We run workshops on light and rest in hospitals and offices, and we build our own demonstration pieces.
We need an interactive kinetic sphere for a tabletop: a touch makes a silver sphere turn slowly, and its lit side rises into view like a sunrise.

1. A touch lighter than 0.5 N inside the piece starts one full turn, as some visitors have weak hands. The half turn from dark to lit takes 15 to 20 s.
2. At rest the dark side faces the viewer. After a power cut the sphere finds that position by itself.
3. The sphere is 70 to 90 mm across, in a white, open-fronted surround, with at least 150 mm of free height below it.
4. From the front, sphere, drive and supports lie on one level line. The supports should barely show, and the sphere should wobble by less than 1 mm.
5. In a room at 300 lx the lit side is at least five times as bright as the surround.
6. The sphere keeps turning against 15 mN·m of drag at its axis.
7. A hand may press down on the sphere with 30 N, or turn it against the drive, without damage. A level push of 3 N at its centre must not tip the piece.
8. It runs from our 5 V, 1 A plug-in supplies (5.5 x 2.1 mm plug) and draws no more than 1.7 W. One switch in plain reach stops motion and light.
9. With all electronics and leads it fits 600 mm wide, 200 mm deep and 350 mm high, and weighs under 2 kg.
10. The electronics stay in view and are unplugged for transport. No plug may go in backwards, or into another's place. We change the behaviour from a laptop by USB.
11. Lamp and drive can be replaced with hand tools.
12. It is used in dry rooms.
13. We need five a year. Our two-person model-making workshop builds them by hand, and no moulds or press tools will be made.

**Design reasoning**

**1. Loads that a visitor brings**

The sphere itself weighs a few tens of grams, so hands set the loads. A 30 N press at the middle puts about 15 N on each pole. A 3 N push acts at axis height, 213 mm above the table. A half turn in 15 to 20 s asks for 9 to 12 degrees a second. I take an 80 mm sphere. Its free height is 213 - 40 - 5 = 168 mm.

**2. A case heavy enough to stay put**

The case is 300 x 310 mm and 142 mm deep with its back. Foam board would be quick to cut, but the whole piece would weigh about 0.3 kg and tip at about 1 N. I choose white acrylic, 5 mm for floor, roof and walls and 2 mm for the back. The panels weigh 1,026 cm³ x 1.18 g/cm³ = 1.21 kg. I count on a low total of 1.25 kg; boards, motor and sphere may bring it nearer 1.4 kg.

The back panel moves the centre of mass about 13 mm rearward. A push from the front therefore tips the piece at 1.25 x 9.81 x 59 / 213 = 3.4 N. Making the four 5 mm panels 10 mm thick would add 1 kg and break the 2 kg limit.

**3. A line that barely shows**

Clear polycarbonate carries the line: an 8 x 6 mm tube on the left and a 6 mm rod on the right. The tube alone, as a cantilever 108 mm from the wall's inner face to the sphere's bush, would sink 20 mm under 15 N and reach 47 MPa. That is too close to the yield of about 60 MPa.

So two 1.2 mm steel wires hang from the roof and take the weight, 64 mm left and 39 mm right of the sphere's centre. Each forms a V to the front and rear roof edges. The tube then overhangs its wire by only 27 mm: 15 x 27.3 / 34.4 mm³ = 12 MPa.

A printed stop on the outside of each wall guides tube or rod. A cross screw keeps it from sliding and turning.

**4. A lamp that stands still**

The sphere turns endlessly, so leads to a lamp fixed in it would twist. A slip ring would add drag and a wearing part. Instead the sphere turns round a fixed lamp.

- The tube reaches through the left pole and carries a narrow board in a slot in its end. Four cores run in its bore.
- The board's head is 7.4 mm wide, so it passes the 8.3 mm bush together with the tube.
- Two wide-beam LEDs face the front. The opal lens starts at the back, passes under the sphere and rises into their beam.

**5. A motor whose shaft is off the line**

A hobby servo has end stops, and a DC gearmotor needs feedback to hold a slow speed. A 28BYJ-48 geared stepper does both jobs at 5 V. At 120 half-steps a second it turns 10.6 degrees a second, so a half turn takes 17 s.

Its shaft stands 8 mm off the centre of its can. With the sphere straight on the shaft, either the can leaves the line by 8 mm or the sphere swings by 8 mm. Two equal gears bridge the offset inside the right pole: 16 teeth of module 0.5 give 8 mm between centres.

- **Torque:** the motor pulls in 29 mN·m at 5 V. The driver leaves it 4 V and the gears pass about nine tenths: 29 x 0.8 x 0.9 = 21 mN·m, against the 15 needed.
- **Bearings:** the hub turns on a 4.2 mm stub axle with 0.2 mm of play. The nylon bush runs on the tube with 0.3 mm.
- **Plate:** a 2 mm steel plate on the motor's ears carries the axle and takes the right-hand wire. The motor's boss locates it, so one piece sets the gear centres.
- **Backlash:** 0.2 mm at a 4 mm radius is about 3 degrees, and the pinion's play on the shaft's flats adds about 4. The sphere turns only one way, so it is taken up once.
- **Hand turning:** this drives the gearbox backwards, at an estimated 120 mN·m or 30 N on the teeth. Their roots are rounded to 0.3 mm.

A clear flange centres the rod on the back of the can. The wire takes the weight, but a 15 N press acts 8 mm in front of the wire and bends the flange with up to 0.12 N·m. Glue on the can would hold this, but would need alcohol at each change of the motor. So two posts reach from the flange along the can to the motor's ears, and the two ear screws clamp flange and motor to the plate. A post's foot is 6.4 mm wide and takes half the moment, which pulls on its screw with 60 / 3.2 = 19 N.

**6. A balanced shell with a lens that pulls out**

The shell is 1 mm white resin, painted silver outside. Its 52 mm window lets the hub in during assembly. A sponge ring, squeezed by 0.6 mm, holds the lens, so no fastener shows.

A pad opposite the lens weighs about 2.2 g at 36 mm from the axis and cancels 0.8 mN·m. Without it the lens would fall through the backlash on its way down, because bearing friction is smaller than that.

**7. Finding the dark side**

A magnet in the shell passes a Hall switch on the lamp board while the lens is at the back. The controller seeks it at power-up and after each turn, so a power cut or lost steps do not add up. The gearbox's friction holds the sphere with the coils off.

Most push buttons need more than 0.5 N, so a capacitive board on the case floor senses the finger.

**8. Boards, supply and leads**

- An Arduino Nano on the controller board gives the USB port. This board stands on rubber feet beside the case.
- The driver board hangs outside the right wall on the motor's leads, which are tied at the rod's stop.
- A small block at the front left corner holds the supply socket and a toggle switch. The switch throws up and down, so a finger does not swing the case round.
- All sockets are shrouded and keyed, and no two are alike. The lamp's plug and socket are Micro-Fit, a series used nowhere else here: a four-way SL plug would also fit the driver's step socket.
- Motor 240 mA, LEDs 60 mA and sensors 9 mA make 1.55 W at 5 V. That leaves 0.15 W for the controller and the driver's four phase lamps.

**Making five a year**

- Panels: laser-cut acrylic with tabs that square the case. The two walls are tapped M3 for the stops.
- Motor plate: laser-cut galvanised steel. The holes for axle, boss and ear screws are drilled in one jig.
- Tube and rod: sawn, faced and cross-drilled. Bush: turned.
- Shell, lens, hub and flange: resin prints, for smooth skin and clean teeth; the flange is in a clear resin that bears the motor's warmth, as it sits on the can.
- Pinion and stops: PETG prints; the pinion must bear the motor's warmth. Supply case and lid: PLA prints.
- Hangers: soft steel wire, bent and blackened.
- Boards: FR4, etched and soldered.
- Bought: motor, standoff axle, magnet, screws, nuts, feet, sponge ring, grommets, ties, switch, socket and connectors.

**Assembly and service**

1. Cement walls, roof and back onto the floor.
2. Glue hub and bush into the shell on one mandrel, then the magnet.
3. Clinch the axle into the plate. Set the flange on the can, screw flange and motor to the plate, and add pinion and rod.
4. Slide on the sphere, drive the axle's screw through the bush, and push in the lens.
5. Pass the rod and the motor's plug through the right wall, then fit its stop and tie the leads.
6. Fit the left stop, slide in the tube with its lamp, and drive the cross screw.
7. Tie both hangers and level the line.
8. Add supply block, touch board, controller and driver, and plug in.

To change the lamp, undo the tube's cross screw and draw out the tube. To change the motor, undo the rod's stop and, with a short screwdriver, the two ear screws, and draw flange and motor to the right. Plate and sphere stay hanging.

**Check against the brief**

1. Time: met, 17 s. Touch: the sensor needs no force, but the full turn is to be tested once the controller's program is written.
2. Dark rest: the index is provided; to be tested with the program.
3. Sphere and free height: met, 80 mm and 168 mm. Surround: met, white acrylic with no front panel.
4. One line: met for sphere, motor, tube and rod; missed by the two wires, which rise to the roof. To do without them, tube and rod must be stainless steel, in which even the thinner rod, loaded 114 mm from the wall, sinks only 15 x 114³ / (3 x 200,000 x 63.6) = 0.58 mm. Walls, stops and flange then carry the bending and must be worked out for it, and the sphere must be held while the motor is changed. Supports that barely show: to be judged by eye, as the wires are dark and the lamp's leads show in the clear tube, and again with the steel line, which is not clear. Wobble: to be tested; it depends on how true bush and hub are glued.
5. Brightness: to be tested; I estimate 850 cd/m² against 80 for the case.
6. Drag: met by calculation, 21 against 15 mN·m.
7. Press of 30 N: to be tested. The tube sees 12 MPa, or 30 x 27.3 / 34.4 = 24 MPa with the whole press at its pole, but clinched axle, wire eyes, the flange's joints and shell need a trial load, at the middle and near each pole. Hand turning: to be tested; I estimate 34 MPa at the tooth root against 45 for the resin. Tipping: met, 3.4 N.
8. Supply and switch: met; the socket takes the 5.5 x 2.1 mm plug, 1.7 W is 0.34 A of the 1 A, and the one switch, outside at the front left, cuts motor and lamp. Power: 1.7 W with no reserve, to be measured; if it draws more, the LEDs must be dimmed.
9. Size: met, about 500 x 174 x 311 mm with leads. Mass: met, under 1.5 kg.
10. USB, and no plug backwards: met. In view: met for controller and driver, outside the case, and for the touch board on its open floor. Unplugged for transport: met, as their plugs pull out by hand. No plug in another's place: missed as drawn. The SL keys sit in the middle, so the two-way plug enters the four-way and six-way sockets, and the four-way plug the six-way. These two plugs must each get, with their sockets, a series of their own. The others are to be tested on each board and from board to board, where a short plug might enter a longer socket of its series. Any short plug that fails the test must come, with its socket, from a series used nowhere else in the piece.
11. Service: met for the lamp, which is changed together with its tube because it is glued in, and for the motor, which is held by screws alone.
12. Dry rooms: met; nothing is sealed.
13. Five a year without moulds or press tools: met.

Two more weak spots stay open. The rod's end outside the right wall bears only about 19 N by estimate, so the rod must be shortened to end at its stop. The driver board hangs by its leads and needs a bracket on the wall, screwed through the board's four holes.

The model below still has the wires and the two-way and four-way SL plugs. I hold back its release for them, since they leave needs of the brief unmet.

design.py (build123d, millimetres) builds the pieces and their assembly, and ends with product, the parts list, where each made piece names the folder of its shop programs. Its other words: bodies: what moves as one, the first standing still; joins: how the copies of a body hold; joints: a tree, each at 0 in the pose drawn; flexible: thin and springy; couples: gears, screws, belts and cables; cables: drawn only; order: each copy with the way it comes from, and how far; show: about six seconds of the product at work; beside: lies by the product; in_place: wound, tied or threaded where it sits; yearly: how many are made in a year; spec: the ratings, loads, sizes and flows of such a product; drives: what moves each axis; tools: tool points with their payload. Part 1 of 2:

FILE: design.py
"""Sun module: a touch makes a geared stepper turn a silver sphere, and its lit side rises into view."""

import math
from collections import namedtuple

from build123d import *


# Case
CASE_W, CASE_H, CASE_D = 300, 310, 140
PANEL_T = 5
BACK_T = 2
WALL_H = CASE_H - 2 * PANEL_T
TAB_W, TAB_PITCH, TAB_PLAY = 30, 200, 0.2  # tabs locate each panel in the back
AXIS_Z = 213
GLUE_GAP = 0.2
LEAD_HOLE_Y, LEAD_HOLE_Z = -8, 209
SENSOR_HOLE_X, SENSOR_HOLE_Z = 42, 13
WIRE_SLOT_W, WIRE_SLOT_H = 2, 10

# Grooved grommets for a 10 mm hole, which passes the plugs, in a 2 mm panel; a cable tie behind each takes a pull
LEAD_HOLE_D, LEAD_BORE = 10, 2.6
GROMMET_D, GROMMET_LIP, GROMMET_SKIN_D, GROMMET_SKIN_T = 13, 1.5, 7, 1
TIE_W, TIE_T, TIE_HEAD = 2.5, 1, 3.5

# A stop on the outside of each wall guides its rod, and a cross screw keeps the rod from sliding and turning
STOP_R, STOP_T, SPIGOT_T = 8, 7, 2
STOP_SCREW_DROP, STOP_LUG_W, STOP_SCREW_L = 12, 9, 12
LOCK_Z, LOCK_HOLE_D, LOCK_BOSS_W = -4, 2.3, 6
TUBE_LOCK_SEAT, ROD_LOCK_SEAT = 10.7, 8  # the screw passes one wall of the tube and spares its leads
LEAD_WAY_W, TIE_ROOM = 3, 3
M3, M3_TAP_D, M3_HOLE_D = 3, 2.5, 3.4

# Rods and hangers
TUBE_D, TUBE_X = 8, -184
TUBE_HOLE_D = TUBE_D + 2 * SPIGOT_T
TUBE_WALL, TUBE_L, TUBE_SLOT_L = 1, 158, 3  # a slot in its inner end seats and clocks the lamp board
ROD_D = 6
ROD_L = 130
ROD_SLOT_W = ROD_D + 2 * SPIGOT_T
# A clear flange centres the rod on the back of the can by a shallow cup; a bar across it ends in two posts on the motor's ears
FLANGE_T, FLANGE_CUP_L, FLANGE_RIM, FLANGE_FLOOR, FLANGE_NECK_D, FLANGE_L = 1.2, 2, 1, 1, 9, 5
FLANGE_POST_D, FLANGE_BAR_T = 6.4, 3.8
WIRE_D, WIRE_BEND_R = 1.2, 2
TUBE_HANGER_X = -64
WIRE_NECK, WIRE_TAIL, WIRE_GAP = 6, 15, 0.2
EYE_FLAT = 0.5  # a straight parts each eye into two bends

# Sphere
SPHERE_R = 40
SHELL_T = 1
WINDOW_Y, WINDOW_D, WINDOW_RIM, WINDOW_L = 28, 52, 2, 4.5  # the far side holds the sun's lens
LENS_SPIGOT_T, LENS_LAND = 2, 0.5
# A soft sponge ring, squeezed by 0.6, holds the lens with about 10 N however the prints scatter
RING_BORE, RING_CORD, RING_GROOVE_H, RING_GROOVE_W, RING_LAND = 49, 2, 1.4, 2.4, 1
RING_LEAD_ANGLE = 20
NOTCH_W, NOTCH_H = 8, 0.8  # for a fingernail under the lens
BALANCE_H = 4  # a pad opposite the lens balances it
INDEX_X, INDEX_R, INDEX_D, INDEX_T, POST_D = -20, 5, 4, 2, 7  # a post in the shell holds a magnet 4 x 2 over the Hall switch
PRINT_PLAY = 0.3
POLE_FLAT_X, MOUTH_X = -39.2, 37
BUSH_SEAT_D, BUSH_L, BUSH_FLANGE_D, BUSH_FLANGE_T, BUSH_BORE = 12, 6, 14, 1, 8.3
COLLAR_T = 1.5
MOUTH_D, HUB_SEAT_D, HUB_SEAT_L = 27, 30, 5
KEY_W, KEY_H, KEY_SETBACK = 3, 1.2, 1.7
LEAD_IN = 0.4

# Motor, 28BYJ-48; z runs along the shaft from the face of the cover, y away from the cap
MOTOR_X = 40
CAN_D, CAN_L, CAN_T, CAN_EDGE_R = 28, 19, 0.6, 1.2
CAN_BORE = CAN_D - 2 * CAN_T
COVER_T = 0.8
EAR_PITCH, EAR_W, EAR_HOLE_D = 35, 7, 4.2
SHAFT_OFFSET, SHAFT_D, SHAFT_L, SHAFT_AF, FLATS_L = 8, 5, 10, 3, 6
BOSS_D, BOSS_H = 9, 1.5
STAKE_W, STAKE_REACH, STAKE_T = 2.4, 0.8, 0.3
CAP_W, CAP_L, CAP_DROP, CAP_T = 14.6, 16.6, 17, 1
CAP_WING_W, CAP_WING_DROP = 17.4, 13
TONGUE_W = CAP_W - 2 * CAP_T
MOTOR_LEAD_D, MOTOR_LEAD_PITCH, MOTOR_LEAD_Z = 1, 1.2, -2.8
TERMINAL_W, TERMINAL_L, TERMINAL_T, TERMINAL_DROP, TERMINAL_Z = 12, 13.6, 0.8, 13.6, -1.6
PLATE_T, CLAWS, CLAW_BORE, CLAW_H, CLAW_ROOT, CLAW_TIP = 0.6, 8, 10, 4.2, 2.2, 0.8
BOBBIN_D, BOBBIN_L, BOBBIN_T, BOBBIN_LUG_W, COIL_D = 25, 3.9, 0.5, 8, 23
PHASE_L, FULL_STEP = BOBBIN_L + 2 * PLATE_T, 90 / CLAWS
STATOR_Z = CAN_T - CAN_L
GEAR_PLATE_Z = STATOR_Z + 2 * PHASE_L
MAGNET_D, ROTOR_NECK_D, ROTOR_HOLE_D, MAGNET_GAP = 9.4, 3, 4, 0.4
PIN_D, PIN_SHOULDER_D, SLEEVE_D, JOURNAL_D = 0.8, 1.2, 1.5, 2
RUN_PLAY, END_PLAY = 0.05, 0.1

# Reduction in the motor, 63.68 : 1, from the rotor to the output; a level is the height of a stage's wheel
Stage = namedtuple("Stage", "module pinion wheel level width")
STAGES = [Stage(0.25, 9, 32, -7.4, 1.1), Stage(0.3, 11, 22, -6.1, 1.1), Stage(0.3, 9, 26, -4.8, 1.2), Stage(0.3, 10, 31, -3.4, 2.5)]
FIRST_GEAR_ANGLE, THIRD_GEAR_ANGLE = -39, -27  # seen from the rotor and from the output
PRESSURE_ANGLE, BACKLASH = 20, 0.06

# The can lies on the sphere's centre line and its shaft 8 above it: two equal printed gears bridge that, so the sphere runs true
TRANSFER_TEETH = 16
TRANSFER_MODULE = SHAFT_OFFSET / TRANSFER_TEETH
TRANSFER_BACKLASH, BOSS_PLAY = 0.2, 0.1  # the teeth stay free if the centres are 0.1 too close, and in mesh if 0.25 too far
TOOTH_ROOT_R = 0.3  # round roots let the teeth drive the gearbox back when a hand turns the sphere
TRANSFER_Z = SHAFT_L - FLATS_L
PINION_W, PINION_PLAY, PINION_VENT_D = 8, 0.15, 2
HUB_WEB_T, HUB_NOSE_D, HUB_NOSE_L, HUB_PLAY = 3, 6.4, 1, 0.2
MOTOR_PLATE_T, EAR_SCREW_L, EYE_REACH = 2, 25, 7  # a plate on the motor's ears carries the stub axle and takes the hanger
MOTOR_HANGER_X = MOTOR_X - MOTOR_PLATE_T / 2
AXLE_D, AXLE_L, AXLE_SCREW_L = 4.2, 16, 6  # self-clinching standoff M3 x 16
EDGE_BREAK = 0.3

# Supply block; z runs from the wall of the case to the left, y to the front. The switch throws up and down, so the case does not slide
BLOCK_W, BLOCK_H = 28, 28
BLOCK_D = 28
BLOCK_T, LID_T, LID_LIP_H, LID_LIP_L = 2, 3, 1.5, 12
JACK_Y, SWITCH_Y = -4.5, 7.3
JACK_D, JACK_LUG, JACK_LUG_Z = 8, 3, -13
SWITCH_D, SWITCH_BUSH_L, SWITCH_LUG, SWITCH_LUG_Z = 6, 8, 4, -15
SCREW_D, SCREW_L, SCREW_PILOT_D, SCREW_HOLE_D, SCREW_BOSS_D = 2.2, 9.5, 1.7, 2.5, 5
SCREW_AT = [(10.8, 10.8), (-10.8, -10.8)]
OUTLET_Z = 9.5

# Boards; the driver hangs on its leads. A socket is placed by the middle of its row of pins and by its angle
BOARD_T, BOARD_CORNER_R = 1.6, 2
DRIVER_L, DRIVER_W, DRIVER_AT, DRIVER_TILT = 35, 32, (167, 0, 97), 35
DRIVER_HOLE_D, DRIVER_HOLE_INSET = 2.7, 3.3
FOOT_D, FOOT_H, FOOT_INSET = 8, 6, 5
CONTROLLER_L, CONTROLLER_W = 58, 62  # its feet stand on bare margins, clear of all solder joints
CONTROLLER_AT = (-217, 12, FOOT_H)
SENSOR_L, SENSOR_W, SENSOR_AT = 24, 36, (55, 10, PANEL_T)
# The lamp board's head stands in the sphere and faces the front; its tail takes the leads inside the tube
LAMP_L, LAMP_W, LAMP_TAIL_L, LAMP_TAIL_W, LAMP_CORNER_R = 38, 7.4, 9, 5.4, 0.5
LAMP_PADS, LAMP_PAD_HOLE_D = [(-6.8, 1.35), (-6.8, -1.35), (-3.6, -1.35), (-3.6, 1.35)], 0.6
Series = namedtuple("Series", "pitch end width height floor wall plug_h hole")
SL = Series(2.54, 2.5, 5.1, 11.8, 2, 1.2, 14, 1.1)  # Molex SL
MF = Series(3, 3.33, 7, 9.9, 2, 1.2, 14, 1)  # Molex Micro-Fit 3.0, for the lamp alone
XH = Series(2.5, 2.45, 5.75, 7, 1.8, 0.8, 7.8, 0.95)  # JST XH
PH = Series(2, 2.95, 5, 6.6, 1.6, 0.8, 6.8, None)  # JST PH, surface mounted
CONTACT_W, CONTACT_GRIP, CONTACT_L, TAIL_L, CRIMP_D, RIB_W = 0.64, 0.04, 4, 3, 1.5, 2
SOCKET_ROW_Y = 18
Port = namedtuple("Port", "series ways x y angle")
CONTROLLER_PORTS = {
    "lamp": Port(MF, 4, 20.6, SOCKET_ROW_Y, 0),
    "touch": Port(SL, 3, 6.6, SOCKET_ROW_Y, 0),
    "driver": Port(SL, 6, -8.6, SOCKET_ROW_Y, 0),
    "inlet": Port(XH, 2, -22.5, SOCKET_ROW_Y, 0),
}
DRIVER_PORTS = {"steps": Port(SL, 4, -13, 1.5, 90), "motor": Port(XH, 5, -5.3, -3, 90), "power": Port(SL, 2, 11.9, 0, 90)}
SENSOR_PORT = Port(PH, 3, 0, 13.5, 0)
JUMPER_D, LAMP_LEAD_D, SLEEVING_D = 1.2, 0.8, 5.8

BASE = (Align.CENTER, Align.CENTER, Align.MIN)
TOP = (Align.CENTER, Align.CENTER, Align.MAX)
CORNER = (Align.MIN, Align.MIN)


def polar(length, degrees):
    return Vector(length, 0).rotate(Axis.Z, degrees)


def centre_distance(stage):
    return stage.module * (stage.pinion + stage.wheel) / 2


def spindle_places():
    """The rotor, the three compound gears and the output, each at its centre distance from the last."""
    a, b, c, d = map(centre_distance, STAGES)
    output = Vector(0, SHAFT_OFFSET)
    first, third = polar(a, FIRST_GEAR_ANGLE), output + polar(d, THIRD_GEAR_ANGLE)
    span = third - first
    opening = math.degrees(math.acos((b**2 + span.length**2 - c**2) / (2 * b * span.length)))
    return [Vector(0, 0), first, first + span.normalized().rotate(Axis.Z, -opening) * b, third, output]


SPINDLES = spindle_places()


def meshed(at, turn, teeth, mate_at, mate_teeth):
    """The angle at which a mating gear has a gap ready for this gear's tooth."""
    line = math.degrees(math.atan2((mate_at - at).Y, (mate_at - at).X))
    return line + 180 + 180 / mate_teeth - (turn - line) * teeth / mate_teeth


def spindle_turns():
    turns = [meshed(Vector(0, 0), 0, TRANSFER_TEETH, SPINDLES[-1], TRANSFER_TEETH)]
    for k in reversed(range(len(STAGES))):
        turns.insert(0, meshed(SPINDLES[k + 1], turns[0], STAGES[k].wheel, SPINDLES[k], STAGES[k].pinion))
    return turns


def gear_sketch(module, teeth, backlash=BACKLASH):
    """Involute spur teeth; the first points along x."""
    pitch_r, alpha = module * teeth / 2, math.radians(PRESSURE_ANGLE)
    base_r, root_r, tip_r = pitch_r * math.cos(alpha), pitch_r - 1.25 * module, pitch_r + module
    foot_r = max(base_r, root_r)

    def flank(r, side, middle):
        roll = math.acos(min(base_r / r, 1))
        half = (math.pi * module - backlash) / (4 * pitch_r) + math.tan(alpha) - alpha - math.tan(roll) + roll
        return polar(r, middle + side * math.degrees(half))

    with BuildSketch() as outline:
        with BuildLine():
            for k in range(teeth):
                middle, step = 360 * k / teeth, 360 / teeth
                for side in (-1, 1):
                    if root_r < base_r:
                        Line(flank(root_r, side, middle), flank(foot_r, side, middle))
                    ThreePointArc(*(flank(r, side, middle) for r in (foot_r, (foot_r + tip_r) / 2, tip_r)))
                ThreePointArc(flank(tip_r, -1, middle), polar(tip_r, middle), flank(tip_r, 1, middle))
                ThreePointArc(flank(root_r, 1, middle), polar(root_r, middle + step / 2), flank(root_r, -1, middle + step))
        make_face()
    return outline.sketch


def double_flat(diameter, across):
    with BuildSketch() as outline:
        Circle(diameter / 2)
        Rectangle(across, 2 * diameter, mode=Mode.INTERSECT)
    return outline.sketch


def rims(part, radius, *heights):
    """The round edges of that radius at those heights."""
    round_edges = part.edges().filter_by(GeomType.CIRCLE)
    return [e for e in round_edges if abs(e.radius - radius) < 1e-4 and any(abs(e.arc_center.Z - z) < 1e-4 for z in heights)]


# Case

ROD_TO_LEAD = Vector(LEAD_HOLE_Y, LEAD_HOLE_Z - AXIS_Z)
STOP_SCREW_AT = (0, AXIS_Z - STOP_SCREW_DROP - CASE_H / 2)


def panel_sketch(length):
    """One side of the frame: x runs from front to back, where two tabs enter the back panel."""
    with BuildSketch() as outline:
        Rectangle(CASE_D, length)
        with Locations(((CASE_D + BACK_T) / 2, 0)), GridLocations(0, TAB_PITCH, 1, 2):
            Rectangle(BACK_T, TAB_W)
    return outline.sketch


def make_deck():
    with BuildPart() as deck:
        extrude(panel_sketch(CASE_W), PANEL_T)
    return deck.part


def make_left_wall():
    with BuildPart() as wall:
        extrude(panel_sketch(WALL_H), PANEL_T)
        with Locations((0, AXIS_Z - CASE_H / 2)):
            Hole(TUBE_HOLE_D / 2)
        with Locations(STOP_SCREW_AT):
            Hole(M3 / 2)
    return wall.part


def make_right_wall():
    """One slot takes the rod and the motor's leads, and passes their plug."""
    with BuildPart() as wall:
        extrude(panel_sketch(WALL_H), PANEL_T)
        with BuildSketch(), Locations((0, AXIS_Z - CASE_H / 2)):
            SlotCenterPoint(ROD_TO_LEAD / 2, ROD_TO_LEAD, ROD_SLOT_W)
        extrude(amount=PANEL_T, mode=Mode.SUBTRACT)
        with Locations(STOP_SCREW_AT):
            Hole(M3 / 2)
    return wall.part


def make_back_panel():
    with BuildPart() as back:
        with BuildSketch():
            Rectangle(CASE_W, CASE_H)
            with GridLocations(TAB_PITCH, CASE_H, 2, 2):
                Rectangle(TAB_W + TAB_PLAY, 2 * PANEL_T, mode=Mode.SUBTRACT)
            with GridLocations(CASE_W, TAB_PITCH, 2, 2):
                Rectangle(2 * PANEL_T, TAB_W + TAB_PLAY, mode=Mode.SUBTRACT)
            # The rear leg of each hanger comes down through a slot
            with Locations((TUBE_HANGER_X + (WIRE_D + WIRE_GAP) / 2, CASE_H / 2), (MOTOR_HANGER_X - WIRE_BEND_R, CASE_H / 2)):
                Rectangle(WIRE_SLOT_W, 2 * WIRE_SLOT_H, mode=Mode.SUBTRACT)
            with Locations((SENSOR_HOLE_X, SENSOR_HOLE_Z - CASE_H / 2)):
                Circle(LEAD_HOLE_D / 2, mode=Mode.SUBTRACT)
        extrude(amount=BACK_T)
    return back.part


def make_lead_grommet():
    """A blind grommet, its skin pierced for the leads."""
    height = BACK_T + 2 * GROMMET_LIP
    with BuildPart() as grommet:
        Cylinder(GROMMET_D / 2, height)
        fillet(rims(grommet, GROMMET_D / 2, -height / 2, height / 2), 1)
        Cylinder(GROMMET_D / 2, BACK_T, mode=Mode.SUBTRACT)
        Cylinder(LEAD_HOLE_D / 2, BACK_T)
        Hole(GROMMET_SKIN_D / 2)
        Cylinder(GROMMET_SKIN_D / 2, GROMMET_SKIN_T)
        Hole(LEAD_BORE / 2)
    return grommet.part


def make_cable_tie():
    """Drawn tight round the leads, its tail cut off."""
    with BuildPart() as tie:
        with BuildSketch():
            Circle(LEAD_BORE / 2 + TIE_T)
            Rectangle(TIE_HEAD, LEAD_BORE / 2 + TIE_W, align=(Align.CENTER, Align.MIN))
            Circle(LEAD_BORE / 2, mode=Mode.SUBTRACT)
        extrude(amount=TIE_W)
    return tie.part


def pan_screw(length):
    """ISO 7045, M3."""
    with BuildPart() as screw:
        Cylinder(2.8, 2.4, align=BASE)
        fillet(screw.edges().sort_by(Axis.Z)[-1], 1.2)
        Cylinder(M3 / 2, length, align=TOP)
        chamfer(rims(screw, M3 / 2, -length), 0.35)
        with Locations((0, 0, 2.4)), PolarLocations(0, 2, 0, 180):
            Box(3, 0.7, 1.5, align=TOP, mode=Mode.SUBTRACT)
    return screw.part


def make_stop_screw():
    return pan_screw(STOP_SCREW_L)


def make_ear_screw():
    return pan_screw(EAR_SCREW_L)


def make_axle_screw():
    return pan_screw(AXLE_SCREW_L)


# Rods and hangers

LOCK_X = CASE_W / 2 - LOCK_Z
ROD_X = MOTOR_X + CAN_L + FLANGE_FLOOR
TUBE_LOCK_Z, ROD_LOCK_Z = -LOCK_X - TUBE_X, LOCK_X - ROD_X


def make_lamp_tube():
    bore_r = TUBE_D / 2 - TUBE_WALL
    with BuildPart() as tube:
        with BuildSketch():
            Circle(TUBE_D / 2)
            Circle(bore_r, mode=Mode.SUBTRACT)
        extrude(amount=TUBE_L)
        chamfer(rims(tube, TUBE_D / 2, 0, TUBE_L) + rims(tube, bore_r, 0, TUBE_L), EDGE_BREAK)
        with Locations((0, 0, TUBE_L)):
            Box(BOARD_T + GLUE_GAP, TUBE_D, TUBE_SLOT_L, align=TOP, mode=Mode.SUBTRACT)
        with Locations(Plane((TUBE_D / 2, 0, TUBE_LOCK_Z), z_dir=(1, 0, 0))):
            Hole(LOCK_HOLE_D / 2, TUBE_D / 2)
    return tube.part


def make_strut_rod():
    with BuildPart() as rod:
        Cylinder(ROD_D / 2, ROD_L, align=BASE)
        chamfer(rims(rod, ROD_D / 2, 0, ROD_L), EDGE_BREAK)
        with Locations(Plane((0, 0, ROD_LOCK_Z), z_dir=(1, 0, 0))):
            Hole(LOCK_HOLE_D / 2)
    return rod.part


def make_rod_flange():
    """z = 0 lies on the back of the can; the ear screws pass through the posts."""
    cup_r, socket_r = (CAN_D + GLUE_GAP) / 2, (ROD_D + GLUE_GAP) / 2
    with BuildPart() as flange:
        with Locations((0, 0, -FLANGE_CUP_L)):
            Cylinder(cup_r + FLANGE_RIM, FLANGE_CUP_L + FLANGE_T, align=BASE)
        Cylinder(FLANGE_NECK_D / 2, FLANGE_L, align=BASE)
        chamfer(rims(flange, FLANGE_NECK_D / 2, FLANGE_T), FLANGE_T)
        Cylinder(cup_r, FLANGE_CUP_L, align=TOP, mode=Mode.SUBTRACT)
        chamfer(rims(flange, cup_r, -FLANGE_CUP_L) + rims(flange, cup_r + FLANGE_RIM, FLANGE_T), EDGE_BREAK)
        with BuildSketch():
            SlotCenterToCenter(EAR_PITCH, FLANGE_POST_D)
        extrude(amount=FLANGE_BAR_T)
        with GridLocations(EAR_PITCH, 0, 2, 1):
            Cylinder(FLANGE_POST_D / 2, CAN_L - COVER_T, align=TOP)
            Hole(M3_HOLE_D / 2)
        with Locations((0, 0, FLANGE_L)):
            Hole(socket_r, FLANGE_L - FLANGE_FLOOR)
        chamfer(rims(flange, socket_r, FLANGE_L), EDGE_BREAK)
    return flange.part


def wall_stop(rod, seat, leads=None):
    """z = 0 lies on the outside of the wall, and the spigot fills its hole. The cross screw's head bears at x = seat."""
    bore_r, spigot_r = (rod + PRINT_PLAY) / 2, (rod - PRINT_PLAY) / 2 + SPIGOT_T
    with BuildPart() as stop:
        with BuildSketch():
            Circle(STOP_R)
            SlotCenterPoint((0, -STOP_SCREW_DROP / 2), (0, 0), STOP_LUG_W)
            with Locations((seat / 2, 0)):
                Rectangle(abs(seat), LOCK_BOSS_W)
        extrude(amount=-STOP_T)
        Cylinder(spigot_r, PANEL_T, align=BASE)
        chamfer(rims(stop, spigot_r, PANEL_T), EDGE_BREAK)
        if leads:
            # A wing closes the rest of the wall's slot; the leads are laid into it, and their cable tie bears on it
            for width, height in ((ROD_SLOT_W + 2 * SPIGOT_T, -STOP_T), (2 * spigot_r, PANEL_T - TIE_ROOM)):
                with BuildSketch():
                    SlotCenterPoint(leads / 2, leads, width)
                extrude(amount=height)
            with BuildSketch():
                SlotCenterPoint(leads * 1.5, leads, LEAD_WAY_W)
            extrude(amount=STOP_T, both=True, mode=Mode.SUBTRACT)
        Hole(bore_r)
        chamfer(rims(stop, bore_r, -STOP_T, PANEL_T), EDGE_BREAK)
        with Locations((0, -STOP_SCREW_DROP)):
            Hole(M3_HOLE_D / 2)
        with Locations(Plane((seat, 0, LOCK_Z), z_dir=(seat, 0, 0))):
            Hole(SCREW_PILOT_D / 2, abs(seat))
    return stop.part


def make_tube_stop():
    return wall_stop(TUBE_D, TUBE_LOCK_SEAT)


def make_rod_stop():
    return wall_stop(ROD_D, -ROD_LOCK_SEAT, leads=Vector(-ROD_TO_LEAD.X, ROD_TO_LEAD.Y))


ROOF_TOP = CASE_H + WIRE_D / 2 - AXIS_Z
ROOF_UNDER = CASE_H - PANEL_T - AXIS_Z
ROOF_EDGE = CASE_D / 2 + WIRE_BEND_R


def bridle(centre, radius, along, aside):
    """A wire over the roof with an eye at each end: each corner with its bend radius. The rear eye has that centre, and its leg runs along."""
    start = centre - aside * radius
    edge = start + along * ((ROOF_UNDER - start.Z) / along.Z)
    crown, rise, reach = centre + along * EYE_FLAT, radius + WIRE_NECK, WIRE_D + WIRE_GAP - radius
    neck = crown + along * rise + aside * reach
    wrap = math.atan2(rise, reach) - math.acos(radius / math.hypot(rise, reach))
    shoulder = crown + (aside + along * math.tan(wrap / 2)) * radius
    # Each tail is twisted twice round its leg, which locks the eye; it is drawn lying beside the leg
    rear = [(neck + along * WIRE_TAIL, WIRE_BEND_R), (neck, WIRE_BEND_R), (shoulder, radius),
            (centre + (aside - along) * radius, radius), (start - along * radius, radius),
            (edge, WIRE_BEND_R), (Vector(edge.X, edge.Y, ROOF_TOP), WIRE_BEND_R)]
    return [(p.rotate(Axis.Z, 180), r) for p, r in rear] + rear[::-1]


def tube_hanger_corners():
    """Its eyes lie side by side round the tube, which slides out of them; about the tube's centre."""
    radius = (TUBE_D + WIRE_D + RUN_PLAY) / 2
    lean = math.degrees(math.atan2(ROOF_EDGE, ROOF_UNDER) - math.asin(radius / math.hypot(ROOF_EDGE, ROOF_UNDER)))
    along = Vector(0, 0, 1).rotate(Axis.X, -lean)
    return bridle(Vector((WIRE_D + WIRE_GAP) / 2, 0, 0), radius, along, along.rotate(Axis.X, 90))


EAR = Vector(EAR_PITCH / 2, 0)
EAR_TO_ROOF = (Vector(ROOF_EDGE, ROOF_UNDER) - EAR).normalized()
EYE_HOLE = EAR + EAR_TO_ROOF * EYE_REACH


def motor_hanger_corners():
    """Its eyes pass through the motor plate, just above the ears; about the middle of the plate."""
    crook = math.sqrt((WIRE_BEND_R - WIRE_D / 2) ** 2 - (MOTOR_PLATE_T / 2) ** 2)
    eye = EYE_HOLE + EAR_TO_ROOF * (M3_HOLE_D / 2 + crook)
    return bridle(Vector(0, eye.X, eye.Y), WIRE_BEND_R, Vector(0, EAR_TO_ROOF.X, EAR_TO_ROOF.Y), Vector(1, 0, 0))


def bent_wire(corners):
    points = [p for p, _ in corners]
    with BuildPart() as wire:
        with BuildLine() as path:
            last = points[0]
            for before, (corner, radius), after in zip(points, corners[1:], points[2:]):
                come, go = (corner - before).normalized(), (after - corner).normalized()
                setback = radius * math.tan(math.radians(come.get_angle(go)) / 2)
                if (corner - come * setback - last).length > 1e-6:
                    Line(last, corner - come * setback)
                last = corner + go * setback
                TangentArc(corner - come * setback, last, tangent=come)
            Line(last, points[-1])
        with BuildSketch(Plane(points[0], z_dir=points[1] - points[0])):
            Circle(WIRE_D / 2)
        sweep(path=path.wire())
    return wire.part


def make_tube_hanger():
    return bent_wire(tube_hanger_corners())


def make_motor_hanger():
    return bent_wire(motor_hanger_corners())


# Sphere

def make_sphere_shell():
    """z points to the window, x along the rods."""
    lip_x = MOTOR_X - TRANSFER_Z
    with BuildPart() as shell:
        # Collars inside the two poles
        with BuildSketch(Plane.YZ.offset(lip_x - HUB_SEAT_L)):
            Circle(HUB_SEAT_D / 2 + COLLAR_T)
        extrude(amount=SPHERE_R)
        with BuildSketch(Plane.YZ.offset(POLE_FLAT_X + BUSH_L)):
            Circle(BUSH_SEAT_D / 2 + COLLAR_T)
        extrude(amount=-SPHERE_R)
        # Post of the index magnet
        with BuildSketch(Plane.XY.offset(-INDEX_R)), Locations((INDEX_X, 0)):
            Circle(POST_D / 2)
        extrude(amount=-SPHERE_R)
        Sphere(SPHERE_R - SHELL_T / 2, rotation=(0, 0, 90), mode=Mode.INTERSECT)
        # Wall, with the balancing pad and the rim and collar of the window
        with BuildSketch(mode=Mode.PRIVATE) as room:
            Circle(SPHERE_R - SHELL_T)
            split(bisect_by=Plane.ZX.offset(SHELL_T + BALANCE_H - SPHERE_R))
        with BuildSketch(Plane.YZ):
            Circle(SPHERE_R)
            add(room.sketch, mode=Mode.SUBTRACT)
            with Locations((0, WINDOW_Y)):
                Rectangle(WINDOW_D / 2 + COLLAR_T, WINDOW_L, align=(Align.MIN, Align.MAX))
                Rectangle(math.sqrt(SPHERE_R**2 - WINDOW_Y**2), WINDOW_RIM, align=(Align.MIN, Align.MAX))
                Rectangle(2 * SPHERE_R, 2 * SPHERE_R, align=(Align.MIN, Align.MAX), mode=Mode.INTERSECT)
        revolve(axis=Axis.Z)
        with Locations((0, 0, WINDOW_Y)):
            Hole(WINDOW_D / 2, 2 * WINDOW_L)
            Cone(WINDOW_D / 2, WINDOW_D / 2 + LEAD_IN, LEAD_IN / math.tan(math.radians(RING_LEAD_ANGLE)), align=TOP, mode=Mode.SUBTRACT)
        with Locations((0, WINDOW_D / 2 + 2 * LEAD_IN, WINDOW_Y)):
            Box(NOTCH_W, NOTCH_W, NOTCH_H, align=(Align.CENTER, Align.MIN, Align.MAX), mode=Mode.SUBTRACT)
        with Locations((INDEX_X, 0, -INDEX_R)):
            Hole((INDEX_D + GLUE_GAP) / 2, INDEX_T)
        chamfer(rims(shell, (INDEX_D + GLUE_GAP) / 2, -INDEX_R), EDGE_BREAK)
        # Seat of the bush
        split(bisect_by=Plane.YZ.offset(POLE_FLAT_X))
        with Locations(Plane((POLE_FLAT_X, 0, 0), z_dir=(-1, 0, 0))):
            CounterSinkHole(BUSH_SEAT_D / 2, BUSH_SEAT_D / 2 + LEAD_IN, 2 * BUSH_L, 90)
        # Seat, mouth and keyway of the hub
        split(bisect_by=Plane.YZ.offset(MOUTH_X), keep=Keep.BOTTOM)
        with Locations(Plane((lip_x - HUB_SEAT_L, 0, 0), z_dir=(-1, 0, 0))):
            CounterSinkHole(HUB_SEAT_D / 2, HUB_SEAT_D / 2 + LEAD_IN, HUB_SEAT_L, 90)
            Hole(MOUTH_D / 2, 2 * HUB_SEAT_L)
        with Locations((lip_x - KEY_SETBACK + PRINT_PLAY, 0, HUB_SEAT_D / 2)):
            Box(HUB_SEAT_L, KEY_W + PRINT_PLAY, 2 * (COLLAR_T + PRINT_PLAY), align=(Align.MAX, Align.CENTER, Align.CENTER), mode=Mode.SUBTRACT)
    return shell.part


def make_sun_lens():
    """The cover of the sphere; a sponge ring holds it in the window."""
    spigot_r = (WINDOW_D - PRINT_PLAY) / 2
    with BuildPart() as lens:
        with BuildSketch(mode=Mode.PRIVATE) as room:
            Circle(SPHERE_R - SHELL_T)
            Rectangle(2 * (spigot_r - LENS_SPIGOT_T), 2 * SPHERE_R, mode=Mode.INTERSECT)
        with BuildSketch(Plane.XZ):
            Circle(SPHERE_R)
            with Locations((0, WINDOW_Y)):
                Rectangle(math.sqrt(SPHERE_R**2 - (WINDOW_Y + LENS_LAND) ** 2), SPHERE_R, align=CORNER, mode=Mode.INTERSECT)
                Rectangle(spigot_r, WINDOW_L, align=(Align.MIN, Align.MAX))
            add(room.sketch, mode=Mode.SUBTRACT)
            with Locations((WINDOW_D / 2 - RING_GROOVE_H, WINDOW_Y - RING_LAND)):
                Rectangle(RING_GROOVE_H, RING_GROOVE_W, align=(Align.MIN, Align.MAX), mode=Mode.SUBTRACT)
        revolve(axis=Axis.Z)
        chamfer(rims(lens, spigot_r, WINDOW_Y - WINDOW_L), LEAD_IN)
    return lens.part


def make_lens_ring():
    with BuildPart() as ring:
        Torus((RING_BORE + RING_CORD) / 2, RING_CORD / 2)
    return ring.part


def make_index_magnet():
    with BuildPart() as magnet:
        Cylinder(INDEX_D / 2, INDEX_T, align=BASE)
    return magnet.part


def transfer_gear(width):
    """The teeth are chamfered at z = width, the end that slides into mesh."""
    tip_r = TRANSFER_MODULE * (TRANSFER_TEETH + 2) / 2
    with BuildSketch() as teeth:
        add(gear_sketch(TRANSFER_MODULE, TRANSFER_TEETH, TRANSFER_BACKLASH))
        fillet(teeth.vertices().sort_by_distance((0, 0, 0))[:2 * TRANSFER_TEETH], TOOTH_ROOT_R)
    with BuildPart() as gear:
        Cylinder(tip_r + LEAD_IN, width, align=BASE)
        chamfer(rims(gear, tip_r + LEAD_IN, width), 2 * LEAD_IN)
        extrude(teeth.sketch, width, mode=Mode.INTERSECT)
    return gear.part


def make_drive_hub():
    """A cup round the pinion, with the second gear on its web; it turns on the stub axle. z = 0 seats in the shell."""
    outer_r, bore_r = (HUB_SEAT_D - PRINT_PLAY) / 2, (AXLE_D + HUB_PLAY) / 2
    nose_z, length = MOTOR_PLATE_T + HUB_PLAY - TRANSFER_Z, AXLE_L - HUB_PLAY - TRANSFER_Z
    web_z = length - HUB_WEB_T
    with BuildPart() as hub:
        Cylinder(outer_r, length, align=BASE)
        chamfer(rims(hub, outer_r, 0), LEAD_IN)
        Cylinder(MOUTH_D / 2, web_z, align=BASE, mode=Mode.SUBTRACT)
        with Locations((-outer_r, 0, KEY_SETBACK)):
            Box(2 * KEY_H, KEY_W, length - KEY_SETBACK, align=BASE)
        with Locations(Location((0, 0, web_z), (180, 0, 0))):
            add(transfer_gear(web_z - nose_z - HUB_NOSE_L))
        with Locations((0, 0, nose_z)):
            Cylinder(HUB_NOSE_D / 2, HUB_NOSE_L, align=BASE)
        Hole(bore_r)
        chamfer(rims(hub, bore_r, nose_z), EDGE_BREAK)
    return hub.part


def make_pinion():
    """Slides onto the flats of a 28BYJ-48's shaft, where the hub's web keeps it; its closed end binds the rim."""
    with BuildPart() as pinion:
        add(transfer_gear(PINION_W))
        extrude(double_flat(SHAFT_D + PINION_PLAY, SHAFT_AF + PINION_PLAY), FLATS_L + HUB_PLAY, mode=Mode.SUBTRACT)
        chamfer(pinion.faces().sort_by(Axis.Z)[0].inner_wires()[0].edges(), EDGE_BREAK)
        Hole(PINION_VENT_D / 2)
    return pinion.part


def make_motor_plate():
    """Screwed to the ears of a 28BYJ-48, whose boss sets the centre distance of the transfer gears."""
    with BuildPart() as plate:
        with BuildSketch():
            SlotCenterPoint((EAR + EYE_HOLE) / 2, EYE_HOLE, EAR_W)
            with Locations(EYE_HOLE):
                Circle(M3_HOLE_D / 2, mode=Mode.SUBTRACT)
            mirror(about=Plane.YZ)
            Rectangle(EAR_PITCH, EAR_W)
            Circle(CAN_D / 2)
        extrude(amount=MOTOR_PLATE_T)
        Hole(AXLE_D / 2)
        with Locations(SPINDLES[-1]):
            Hole((BOSS_D + BOSS_PLAY) / 2)
        with GridLocations(EAR_PITCH, 0, 2, 1):
            Hole(M3 / 2)
    return plate.part


def make_stub_axle():
    with BuildPart() as axle:
        Cylinder(AXLE_D / 2, AXLE_L, align=BASE)
        Hole(M3 / 2)
    return axle.part


def make_idler_bush():
    body_r = (BUSH_SEAT_D - GLUE_GAP) / 2
    with BuildPart() as bush:
        Cylinder(body_r, BUSH_L, align=BASE)
        Cylinder(BUSH_FLANGE_D / 2, BUSH_FLANGE_T, align=TOP)
        Hole(BUSH_BORE / 2)
        chamfer(rims(bush, body_r, BUSH_L) + rims(bush, BUSH_BORE / 2, -BUSH_FLANGE_T), LEAD_IN)
    return bush.part


# Motor, bought as one unit

def stakes_sketch():
    with BuildSketch() as stakes:
        with PolarLocations(CAN_BORE / 2, 4, 45):
            Rectangle(2 * STAKE_REACH, STAKE_W)
        Circle(CAN_D / 2 - CAN_T / 2, mode=Mode.INTERSECT)
    return stakes.sketch


def make_motor_can():
    with BuildPart() as can:
        Cylinder(CAN_D / 2, CAN_L, align=TOP)
        fillet(rims(can, CAN_D / 2, -CAN_L), CAN_EDGE_R)
        Cylinder(CAN_BORE / 2, CAN_L - CAN_T, align=TOP, mode=Mode.SUBTRACT)
        Box(CAN_D + 1, EAR_W, COVER_T, align=TOP, mode=Mode.SUBTRACT)
        with Locations((0, -CAN_D / 2)):
            Box(TONGUE_W, CAN_D / 2, CAP_L - CAP_T, align=TOP, mode=Mode.SUBTRACT)
        extrude(stakes_sketch(), -STAKE_T)
        Cylinder(PIN_D / 2, CAN_L, align=TOP)
    return can.part


def make_motor_cover():
    with BuildPart() as cover:
        with BuildSketch():
            Circle(CAN_BORE / 2)
            SlotCenterToCenter(EAR_PITCH, EAR_W)
            Rectangle(TONGUE_W, CAP_DROP - CAP_T, align=(Align.CENTER, Align.MAX))
        extrude(amount=-COVER_T)
        extrude(stakes_sketch(), -STAKE_T, mode=Mode.SUBTRACT)
        with Locations(SPINDLES[-1]):
            Cylinder(BOSS_D / 2, BOSS_H, align=BASE)
            Hole((SHAFT_D + RUN_PLAY) / 2)
        with GridLocations(EAR_PITCH, 0, 2, 1):
            Hole(EAR_HOLE_D / 2)
        with Locations(*SPINDLES[:-1]):
            Hole(PIN_D / 2)
    return cover.part


def make_motor_cap():
    hanging = (Align.CENTER, Align.MAX)
    with BuildPart() as cap:
        with BuildSketch():
            RectangleRounded(CAP_W, CAP_DROP, CAP_T, align=hanging)
            RectangleRounded(CAP_WING_W, CAP_WING_DROP, CAP_T, align=hanging)
            Circle(CAN_D / 2, mode=Mode.SUBTRACT)
        extrude(amount=-CAP_L)
        Box(TONGUE_W, CAP_DROP - CAP_T, CAP_L - CAP_T, align=(*hanging, Align.MAX), mode=Mode.SUBTRACT)
        with BuildSketch(Plane.XZ), Locations((0, MOTOR_LEAD_Z)):
            SlotCenterToCenter(4 * MOTOR_LEAD_PITCH, 2 * MOTOR_LEAD_D)
        extrude(amount=CAP_DROP, mode=Mode.SUBTRACT)
    return cap.part


def make_terminal_board():
    with BuildPart() as board:
        with Locations((0, -TERMINAL_DROP, TERMINAL_Z)):
            Box(TERMINAL_W, TERMINAL_T, TERMINAL_L, align=(Align.CENTER, Align.MAX, Align.MAX))
        # Solder points of the two windings
        with Locations(Plane.XZ.offset(TERMINAL_DROP + TERMINAL_T)), Locations((0, STATOR_Z + PHASE_L)):
            with GridLocations(BOBBIN_LUG_W / 3, 2 * PLATE_T + BOBBIN_T, 3, 2):
                Cylinder(PIN_SHOULDER_D / 2, BOBBIN_T, align=BASE)
    return board.part


def claw_ring(thickness, rows):
    """A plate with rows of tapered claws round its bore: each row's angle, the level of its roots and its way."""
    with BuildPart() as plate:
        for angle, root, way in rows:
            tip = root + way * (CLAW_H - PLATE_T)
            for k in range(CLAWS):
                with BuildSketch(Plane.YZ.rotated((0, 0, angle + 360 * k / CLAWS)).offset(CLAW_BORE / 2 - PLATE_T)):
                    Polygon((-way * CLAW_ROOT / 2, root), (way * CLAW_ROOT / 2, root), (way * CLAW_TIP / 2, tip), (-way * CLAW_TIP / 2, tip), align=None)
                extrude(amount=3 * PLATE_T)
        Cylinder(CLAW_BORE / 2 + PLATE_T, 3 * CLAW_H, mode=Mode.INTERSECT)
        Cylinder(CAN_BORE / 2, thickness, align=BASE)
        Hole(CLAW_BORE / 2)
    return plate.part


def make_claw_plate():
    return claw_ring(PLATE_T, [(0, PLATE_T, 1)])


def make_middle_claws():
    """Two claw plates welded back to back, one full step apart."""
    return claw_ring(2 * PLATE_T, [(2 * FULL_STEP, 0, -1), (FULL_STEP, 2 * PLATE_T, 1)])


def make_bobbin():
    bore_r = CLAW_BORE / 2 + PLATE_T
    with BuildPart() as bobbin:
        Cylinder(bore_r + BOBBIN_T, BOBBIN_L, align=BASE)
        with Locations((0, 0, 0), (0, 0, BOBBIN_L - BOBBIN_T)):
            Cylinder(BOBBIN_D / 2, BOBBIN_T, align=BASE)
        Box(BOBBIN_LUG_W, TERMINAL_DROP, BOBBIN_T, align=(Align.CENTER, Align.MAX, Align.MIN))
        Hole(bore_r)
    return bobbin.part


def make_coil():
    with BuildPart() as coil:
        with BuildSketch(Plane.XY.offset(BOBBIN_T)):
            Circle(COIL_D / 2)
            Circle(CLAW_BORE / 2 + PLATE_T + BOBBIN_T, mode=Mode.SUBTRACT)
        extrude(amount=BOBBIN_L - 2 * BOBBIN_T)
    return coil.part


def make_gear_plate():
    with BuildPart() as plate:
        with Locations((0, 0, GEAR_PLATE_Z)):
            Cylinder(CAN_BORE / 2, PLATE_T, align=BASE)
            for spindle, stage in zip(SPINDLES[1:-1], STAGES):
                with Locations(spindle):
                    Cylinder(PIN_SHOULDER_D / 2, stage.level - END_PLAY - GEAR_PLATE_Z, align=BASE)
                    Cylinder(PIN_D / 2, -GEAR_PLATE_Z, align=BASE)
        Hole(ROTOR_HOLE_D / 2)
        with Locations(SPINDLES[-1]):
            Hole((JOURNAL_D + RUN_PLAY) / 2)
    return plate.part


def make_rotor():
    stage = STAGES[0]
    with BuildPart() as rotor:
        with Locations((0, 0, STATOR_Z + MAGNET_GAP)):
            Cylinder(MAGNET_D / 2, 2 * (PHASE_L - MAGNET_GAP), align=BASE)
        with Locations((0, 0, STATOR_Z + END_PLAY)):
            Cylinder(ROTOR_NECK_D / 2, 2 * PHASE_L + PLATE_T - END_PLAY, align=BASE)
        with BuildSketch(Plane.XY.offset(GEAR_PLATE_Z + PLATE_T)):
            add(gear_sketch(stage.module, stage.pinion))
        extrude(amount=stage.level + stage.width - GEAR_PLATE_Z - PLATE_T)
        Hole((PIN_D + RUN_PLAY) / 2, CAN_L)
    return rotor.part


def compound_gear(driven, driving):
    """The wheel of one stage under the pinion of the next."""
    with BuildPart() as gear:
        with BuildSketch(Plane.XY.offset(driven.level)):
            add(gear_sketch(driven.module, driven.wheel))
        extrude(amount=driven.width)
        with BuildSketch(Plane.XY.offset(driven.level)):
            add(gear_sketch(driving.module, driving.pinion))
        extrude(amount=driving.level + driving.width - driven.level)
        with Locations((0, 0, driven.level)):
            Cylinder(SLEEVE_D / 2, -COVER_T - END_PLAY - driven.level, align=BASE)
        Hole((PIN_D + RUN_PLAY) / 2)
    return gear.part


def make_first_gear():
    return compound_gear(STAGES[0], STAGES[1])


def make_second_gear():
    return compound_gear(STAGES[1], STAGES[2])


def make_third_gear():
    return compound_gear(STAGES[2], STAGES[3])


def make_output_gear():
    stage = STAGES[-1]
    with BuildPart() as gear:
        with BuildSketch(Plane.XY.offset(stage.level)):
            add(gear_sketch(stage.module, stage.wheel))
            add(double_flat(SHAFT_D, SHAFT_AF), mode=Mode.SUBTRACT)
        extrude(amount=stage.width)
    return gear.part


def make_output_shaft():
    stage = STAGES[-1]
    with BuildPart() as shaft:
        with Locations((0, 0, GEAR_PLATE_Z + END_PLAY)):
            Cylinder(JOURNAL_D / 2, PLATE_T, align=BASE)
        with BuildSketch(Plane.XY.offset(GEAR_PLATE_Z + END_PLAY + PLATE_T)):
            Circle(SHAFT_AF / 2 - END_PLAY)
        extrude(amount=-GEAR_PLATE_Z)
        with BuildSketch(Plane.XY.offset(stage.level)):
            add(double_flat(SHAFT_D, SHAFT_AF))
        extrude(amount=SHAFT_L - stage.level)
        with Locations((0, 0, TRANSFER_Z)):
            Cylinder(SHAFT_D / 2, TRANSFER_Z - stage.level - stage.width, align=TOP)
        chamfer(shaft.edges().group_by(Axis.Z)[-1], EDGE_BREAK)
    return shaft.part


# Supply block

def make_supply_case():
    length = BLOCK_W - LID_T
    with BuildPart() as case:
        with BuildSketch():
            RectangleRounded(BLOCK_H, BLOCK_D, BLOCK_T)
        extrude(amount=length)
        with BuildSketch(Plane.XY.offset(BLOCK_T)):
            Rectangle(BLOCK_H - 2 * BLOCK_T, BLOCK_D - 2 * BLOCK_T)
            with Locations(*SCREW_AT):
                Circle(SCREW_BOSS_D / 2, mode=Mode.SUBTRACT)
        extrude(amount=length, mode=Mode.SUBTRACT)
        with Locations(*[(x, y, length) for x, y in SCREW_AT]):
            Hole(SCREW_PILOT_D / 2, SCREW_L)
        with Locations(Plane((0, -BLOCK_D / 2, OUTLET_Z), z_dir=(0, -1, 0))):
            Hole(LEAD_HOLE_D / 2, 2 * BLOCK_T)
    return case.part


def make_supply_lid():
    """Carries the supply socket and the switch; z = 0 is its outer face."""
    with BuildPart() as lid:
        with BuildSketch():
            RectangleRounded(BLOCK_H, BLOCK_D, BLOCK_T)
        extrude(amount=-LID_T)
        chamfer(lid.edges().group_by(Axis.Z)[-1], LEAD_IN)
        with Locations((0, 0, -LID_T)), GridLocations(BLOCK_H - 3 * BLOCK_T - PRINT_PLAY, 0, 2, 1):
            Box(BLOCK_T, LID_LIP_L, LID_LIP_H, align=TOP)
        for y, diameter in ((JACK_Y, JACK_D), (SWITCH_Y, SWITCH_D)):
            with Locations((0, y)):
                Hole((diameter + PRINT_PLAY) / 2)
        with Locations(*SCREW_AT):
            Hole(SCREW_HOLE_D / 2)
    return lid.part


def make_supply_socket():
    """Panel socket for a 5.5 x 2.1 barrel plug, M8 x 1."""
    with BuildPart() as jack:
        Cylinder(5, 2, align=BASE)
        Cylinder(JACK_D / 2, 8, align=TOP)
        Cylinder(3.25, 9, align=TOP)
        with Locations((0, 0, JACK_LUG_Z)), GridLocations(2 * JACK_LUG, 0, 2, 1):
            Box(0.4, 2, 4, align=BASE)
        with BuildSketch(Plane.XY.offset(2)):
            Circle(2.8)
            Circle(1, mode=Mode.SUBTRACT)
        extrude(amount=-9.5, mode=Mode.SUBTRACT)
    return jack.part


def thin_nut(thread, across, height):
    with BuildPart() as nut:
        with BuildSketch():
            RegularPolygon(across / 2, 6, major_radius=False)
            Circle(thread / 2, mode=Mode.SUBTRACT)
        extrude(amount=height)
    return nut.part


def make_socket_nut():
    return thin_nut(JACK_D, 13, 4)


def make_switch_nut():
    return thin_nut(SWITCH_D, 10, 3)


def make_supply_switch():
    """Miniature toggle switch; z = 0 is the shoulder behind the panel."""
    with BuildPart() as switch:
        Box(13, 8, 10, align=TOP)
        Cylinder(SWITCH_D / 2, SWITCH_BUSH_L, align=BASE)
        with Locations((0, 0, SWITCH_LUG_Z)), GridLocations(SWITCH_LUG, 0, 3, 1):
            Box(2, 0.8, 5, align=BASE)
        with Locations((0, 0, SWITCH_BUSH_L)):
            Cone(1.35, 1.6, 10, align=BASE)
        fillet(switch.edges().sort_by(Axis.Z)[-1], 1.3)
    return switch.part


def make_tapping_screw():
    with BuildPart() as screw:
        Cylinder(2.1, 1.8, align=BASE)
        fillet(screw.edges().sort_by(Axis.Z)[-1], 0.8)
        Cylinder(SCREW_D / 2, SCREW_L, align=TOP)
        chamfer(rims(screw, SCREW_D / 2, -SCREW_L), 0.9)
        with Locations((0, 0, 1.8)), PolarLocations(0, 2, 0, 180):
            Box(2.2, 0.5, 1.1, align=TOP, mode=Mode.SUBTRACT)
    return screw.part


# Boards and connectors

def bare_board(length, width, ports=()):
    with BuildSketch() as outline:
        RectangleRounded(length, width, BOARD_CORNER_R)
        for port in ports:
            with Locations(Location((port.x, port.y), port.angle)), GridLocations(port.series.pitch, 0, port.ways, 1):
                Circle(port.series.hole / 2, mode=Mode.SUBTRACT)
    return outline.sketch


DRIVER_HOLES = GridLocations(DRIVER_L - 2 * DRIVER_HOLE_INSET, DRIVER_W - 2 * DRIVER_HOLE_INSET, 2, 2).local_locations


def make_driver_board():
    with BuildPart() as board:
        extrude(bare_board(DRIVER_L, DRIVER_W, DRIVER_PORTS.values()), BOARD_T)
        with Locations(*DRIVER_HOLES):
            Hole(DRIVER_HOLE_D / 2)
    return board.part


def make_controller_board():
    with BuildPart() as board:
        extrude(bare_board(CONTROLLER_L, CONTROLLER_W, CONTROLLER_PORTS.values()), BOARD_T)
    return board.part


def make_touch_board():
    with BuildPart() as board:
        extrude(bare_board(SENSOR_L, SENSOR_W), BOARD_T)
    return board.part


def make_lamp_board():
    """x = 0 is the shoulder that seats in the tube's slot."""
    along = (Align.MIN, Align.CENTER)
    with BuildPart() as board:
        with BuildSketch():
            RectangleRounded(LAMP_L, LAMP_W, LAMP_CORNER_R / 2, align=along)
            with Locations((-LAMP_TAIL_L, 0)):
                RectangleRounded(LAMP_L, LAMP_TAIL_W, LAMP_CORNER_R, align=along)
            with Locations((-LAMP_CORNER_R, 0)), GridLocations(0, LAMP_TAIL_W, 1, 2):
                Circle(LAMP_CORNER_R, mode=Mode.SUBTRACT)
            with Locations(*LAMP_PADS):
                Circle(LAMP_PAD_HOLE_D / 2, mode=Mode.SUBTRACT)
        extrude(amount=BOARD_T)
    return board.part


def make_foot():
    with BuildPart() as foot:
        Cone(0.42 * FOOT_D, FOOT_D / 2, FOOT_H, align=TOP)
    return foot.part


def make_shroud(series, ways):
    length = (ways - 1) * series.pitch + 2 * series.end
    with BuildPart() as shroud:
        Box(length, series.width, series.height, align=BASE)
        with BuildSketch(Plane.XY.offset(series.floor)):
            Rectangle(length - 2 * series.wall, series.width - 2 * series.wall)
            Rectangle(RIB_W, series.width, align=(Align.CENTER, Align.MAX))
        extrude(amount=series.height, mode=Mode.SUBTRACT)
        with GridLocations(series.pitch, 0, ways, 1):
            Box(CONTACT_W, CONTACT_W, series.floor, align=BASE, mode=Mode.SUBTRACT)
    return shroud.part


def make_header_pin(series):
    tail = TAIL_L if series.hole else 0
    with BuildPart() as pin, Locations((0, 0, -tail)):
        Box(CONTACT_W, CONTACT_W, tail + series.floor + CONTACT_L, align=BASE)
    return pin.part


def make_socket(series, ways):
    """A shrouded header with its pins."""
    pin = make_header_pin(series)
    with BuildPart() as socket:
        add(make_shroud(series, ways))
        with GridLocations(series.pitch, 0, ways, 1):
            add(pin)
    return socket.part


def make_plug(series, ways):
    length = (ways - 1) * series.pitch + 2 * (series.end - series.wall)
    with BuildPart() as plug:
        with BuildSketch(Plane.XY.offset(series.floor)):
            Rectangle(length - END_PLAY, series.width - 2 * series.wall - END_PLAY)
            Rectangle(RIB_W - END_PLAY, series.width / 2, align=(Align.CENTER, Align.MAX))
        extrude(amount=series.plug_h)
        with Locations((0, 0, series.floor)), GridLocations(series.pitch, 0, ways, 1):
            Box(CONTACT_W - CONTACT_GRIP, CONTACT_W - CONTACT_GRIP, series.plug_h, align=BASE, mode=Mode.SUBTRACT)
            with Locations((0, 0, series.plug_h)):
                Hole(CRIMP_D / 2, series.plug_h - CONTACT_L)
    return plug.part


# Places

def facing_left(x, y, z):
    return Plane((x, y, z), x_dir=(0, -1, 0), z_dir=(-1, 0, 0)).location


def facing_right(x, y, z):
    return Plane((x, y, z), x_dir=(0, 1, 0), z_dir=(1, 0, 0)).location


def port_place(board, port):
    return board * Location((port.x, port.y, BOARD_T), (0, 0, port.angle))


SPHERE = Location((0, 0, AXIS_Z), (-90, 0, 0))
MOTOR = facing_left(MOTOR_X, 0, AXIS_Z)
GEARS = [MOTOR * Location(at, (0, 0, turn)) for at, turn in zip(SPINDLES, spindle_turns())]
BOBBINS = [MOTOR * Location((0, 0, STATOR_Z + PHASE_L + side * PLATE_T), (0, 90 - 90 * side, 0)) for side in (-1, 1)]
CLAW_PLATES = [MOTOR * Pos(0, 0, STATOR_Z), MOTOR * Location((0, 0, GEAR_PLATE_Z), (180, 0, FULL_STEP))]
LAMP_X = TUBE_X + TUBE_L - TUBE_SLOT_L

LAMP = Location((LAMP_X, BOARD_T / 2, AXIS_Z), (90, 0, 0))
TUBE_STOP, ROD_STOP = facing_right(-CASE_W / 2, 0, AXIS_Z), facing_left(CASE_W / 2, 0, AXIS_Z)
LOCKS = [Location((x, seat, AXIS_Z), (-90, 0, 0)) for x, seat in ((-LOCK_X, TUBE_LOCK_SEAT), (LOCK_X, ROD_LOCK_SEAT))]
BLOCK = facing_left(-CASE_W / 2, (BLOCK_D - CASE_D) / 2, BLOCK_H / 2) * Rot(0, 0, -90)
LID = BLOCK * Pos(0, 0, BLOCK_W)
JACK, SWITCH = LID * Pos(0, JACK_Y), LID * Pos(0, SWITCH_Y, -LID_T)
DRIVER, CONTROLLER, SENSOR = Location(DRIVER_AT, (0, DRIVER_TILT, 0)), Location(CONTROLLER_AT), Location(SENSOR_AT)
FEET = GridLocations(CONTROLLER_L - 2 * FOOT_INSET, CONTROLLER_W - 2 * FOOT_INSET, 2, 2).local_locations
AT_CONTROLLER = {name: port_place(CONTROLLER, port) for name, port in CONTROLLER_PORTS.items()}
AT_DRIVER = {name: port_place(DRIVER, port) for name, port in DRIVER_PORTS.items()}
AT_SENSOR = port_place(SENSOR, SENSOR_PORT)
HEADER_PINS = [AT_DRIVER[name] * place for name in ("steps", "power") for place in GridLocations(SL.pitch, 0, DRIVER_PORTS[name].ways, 1).local_locations]
BACK_PORT = Location((SENSOR_HOLE_X, (CASE_D + BACK_T) / 2, SENSOR_HOLE_Z), (90, 0, 0))
OUTLET = BLOCK * Location((0, (BLOCK_T - BLOCK_D) / 2, OUTLET_Z), (90, 0, 0))
TIES = [BACK_PORT * Pos(0, 0, BACK_T / 2 + GROMMET_LIP), OUTLET * Pos(0, 0, -BLOCK_T / 2 - GROMMET_LIP - TIE_W),
        facing_left(CASE_W / 2 - PANEL_T + TIE_ROOM, LEAD_HOLE_Y, LEAD_HOLE_Z)]


# Leads

def spot(place, *local):
    return (place * Pos(*local)).position


def terminal(place, at, out, straight):
    """Where a core leaves a terminal, and where its straight end is over."""
    return [spot(place, *at), spot(place, *(Vector(at) + Vector(out) * straight))]


def plug_terminals(place, port):
    """Each core ends in its crimp contact, on the tip of the header's pin."""
    series = port.series
    pins = [((k - (port.ways - 1) / 2) * series.pitch, 0, series.floor + CONTACT_L) for k in range(port.ways)]
    return [terminal(place, pin, (0, 0, 1), series.plug_h - CONTACT_L + 1) for pin in pins]


def headings(points):
    runs = [(b - a).normalized() for a, b in zip(points, points[1:])]
    return [runs[0], *((a + b).normalized() for a, b in zip(runs, runs[1:])), runs[-1]]


def lead(diameter, finish, points, ways):
    return {"d": diameter, "finish": finish, "through": [["frame", list(p), list(way)] for p, way in zip(points, ways)]}


def harness(diameter, colours, starts, route, ends):
    """Cores that leave their terminals straight and lie round the route as a bundle."""
    route = [Vector(p) for p in route]
    along = headings([starts[0][1], *route, ends[0][1]])[1:-1]
    ring = 0.52 * diameter / math.sin(math.pi / len(colours)) if len(colours) > 1 else 0
    sides, side = [], starts[0][0] - starts[-1][0] if ring else Vector(1, 1, 1)
    for way in along:
        side = (side - way * side.dot(way)).normalized()
        sides.append(side)
    cores = []
    for k, (colour, start, end) in enumerate(zip(colours, starts, ends)):
        middle = [p + side.rotate(Axis((0, 0, 0), way), 360 * k / len(colours)) * ring for p, way, side in zip(route, along, sides)]
        leave, arrive = (start[1] - start[0]).normalized(), (end[0] - end[1]).normalized()
        cores.append(lead(diameter, f"{colour} plastic", [*start, *middle, *end[::-1]], [leave, leave, *along, arrive, arrive]))
    return cores
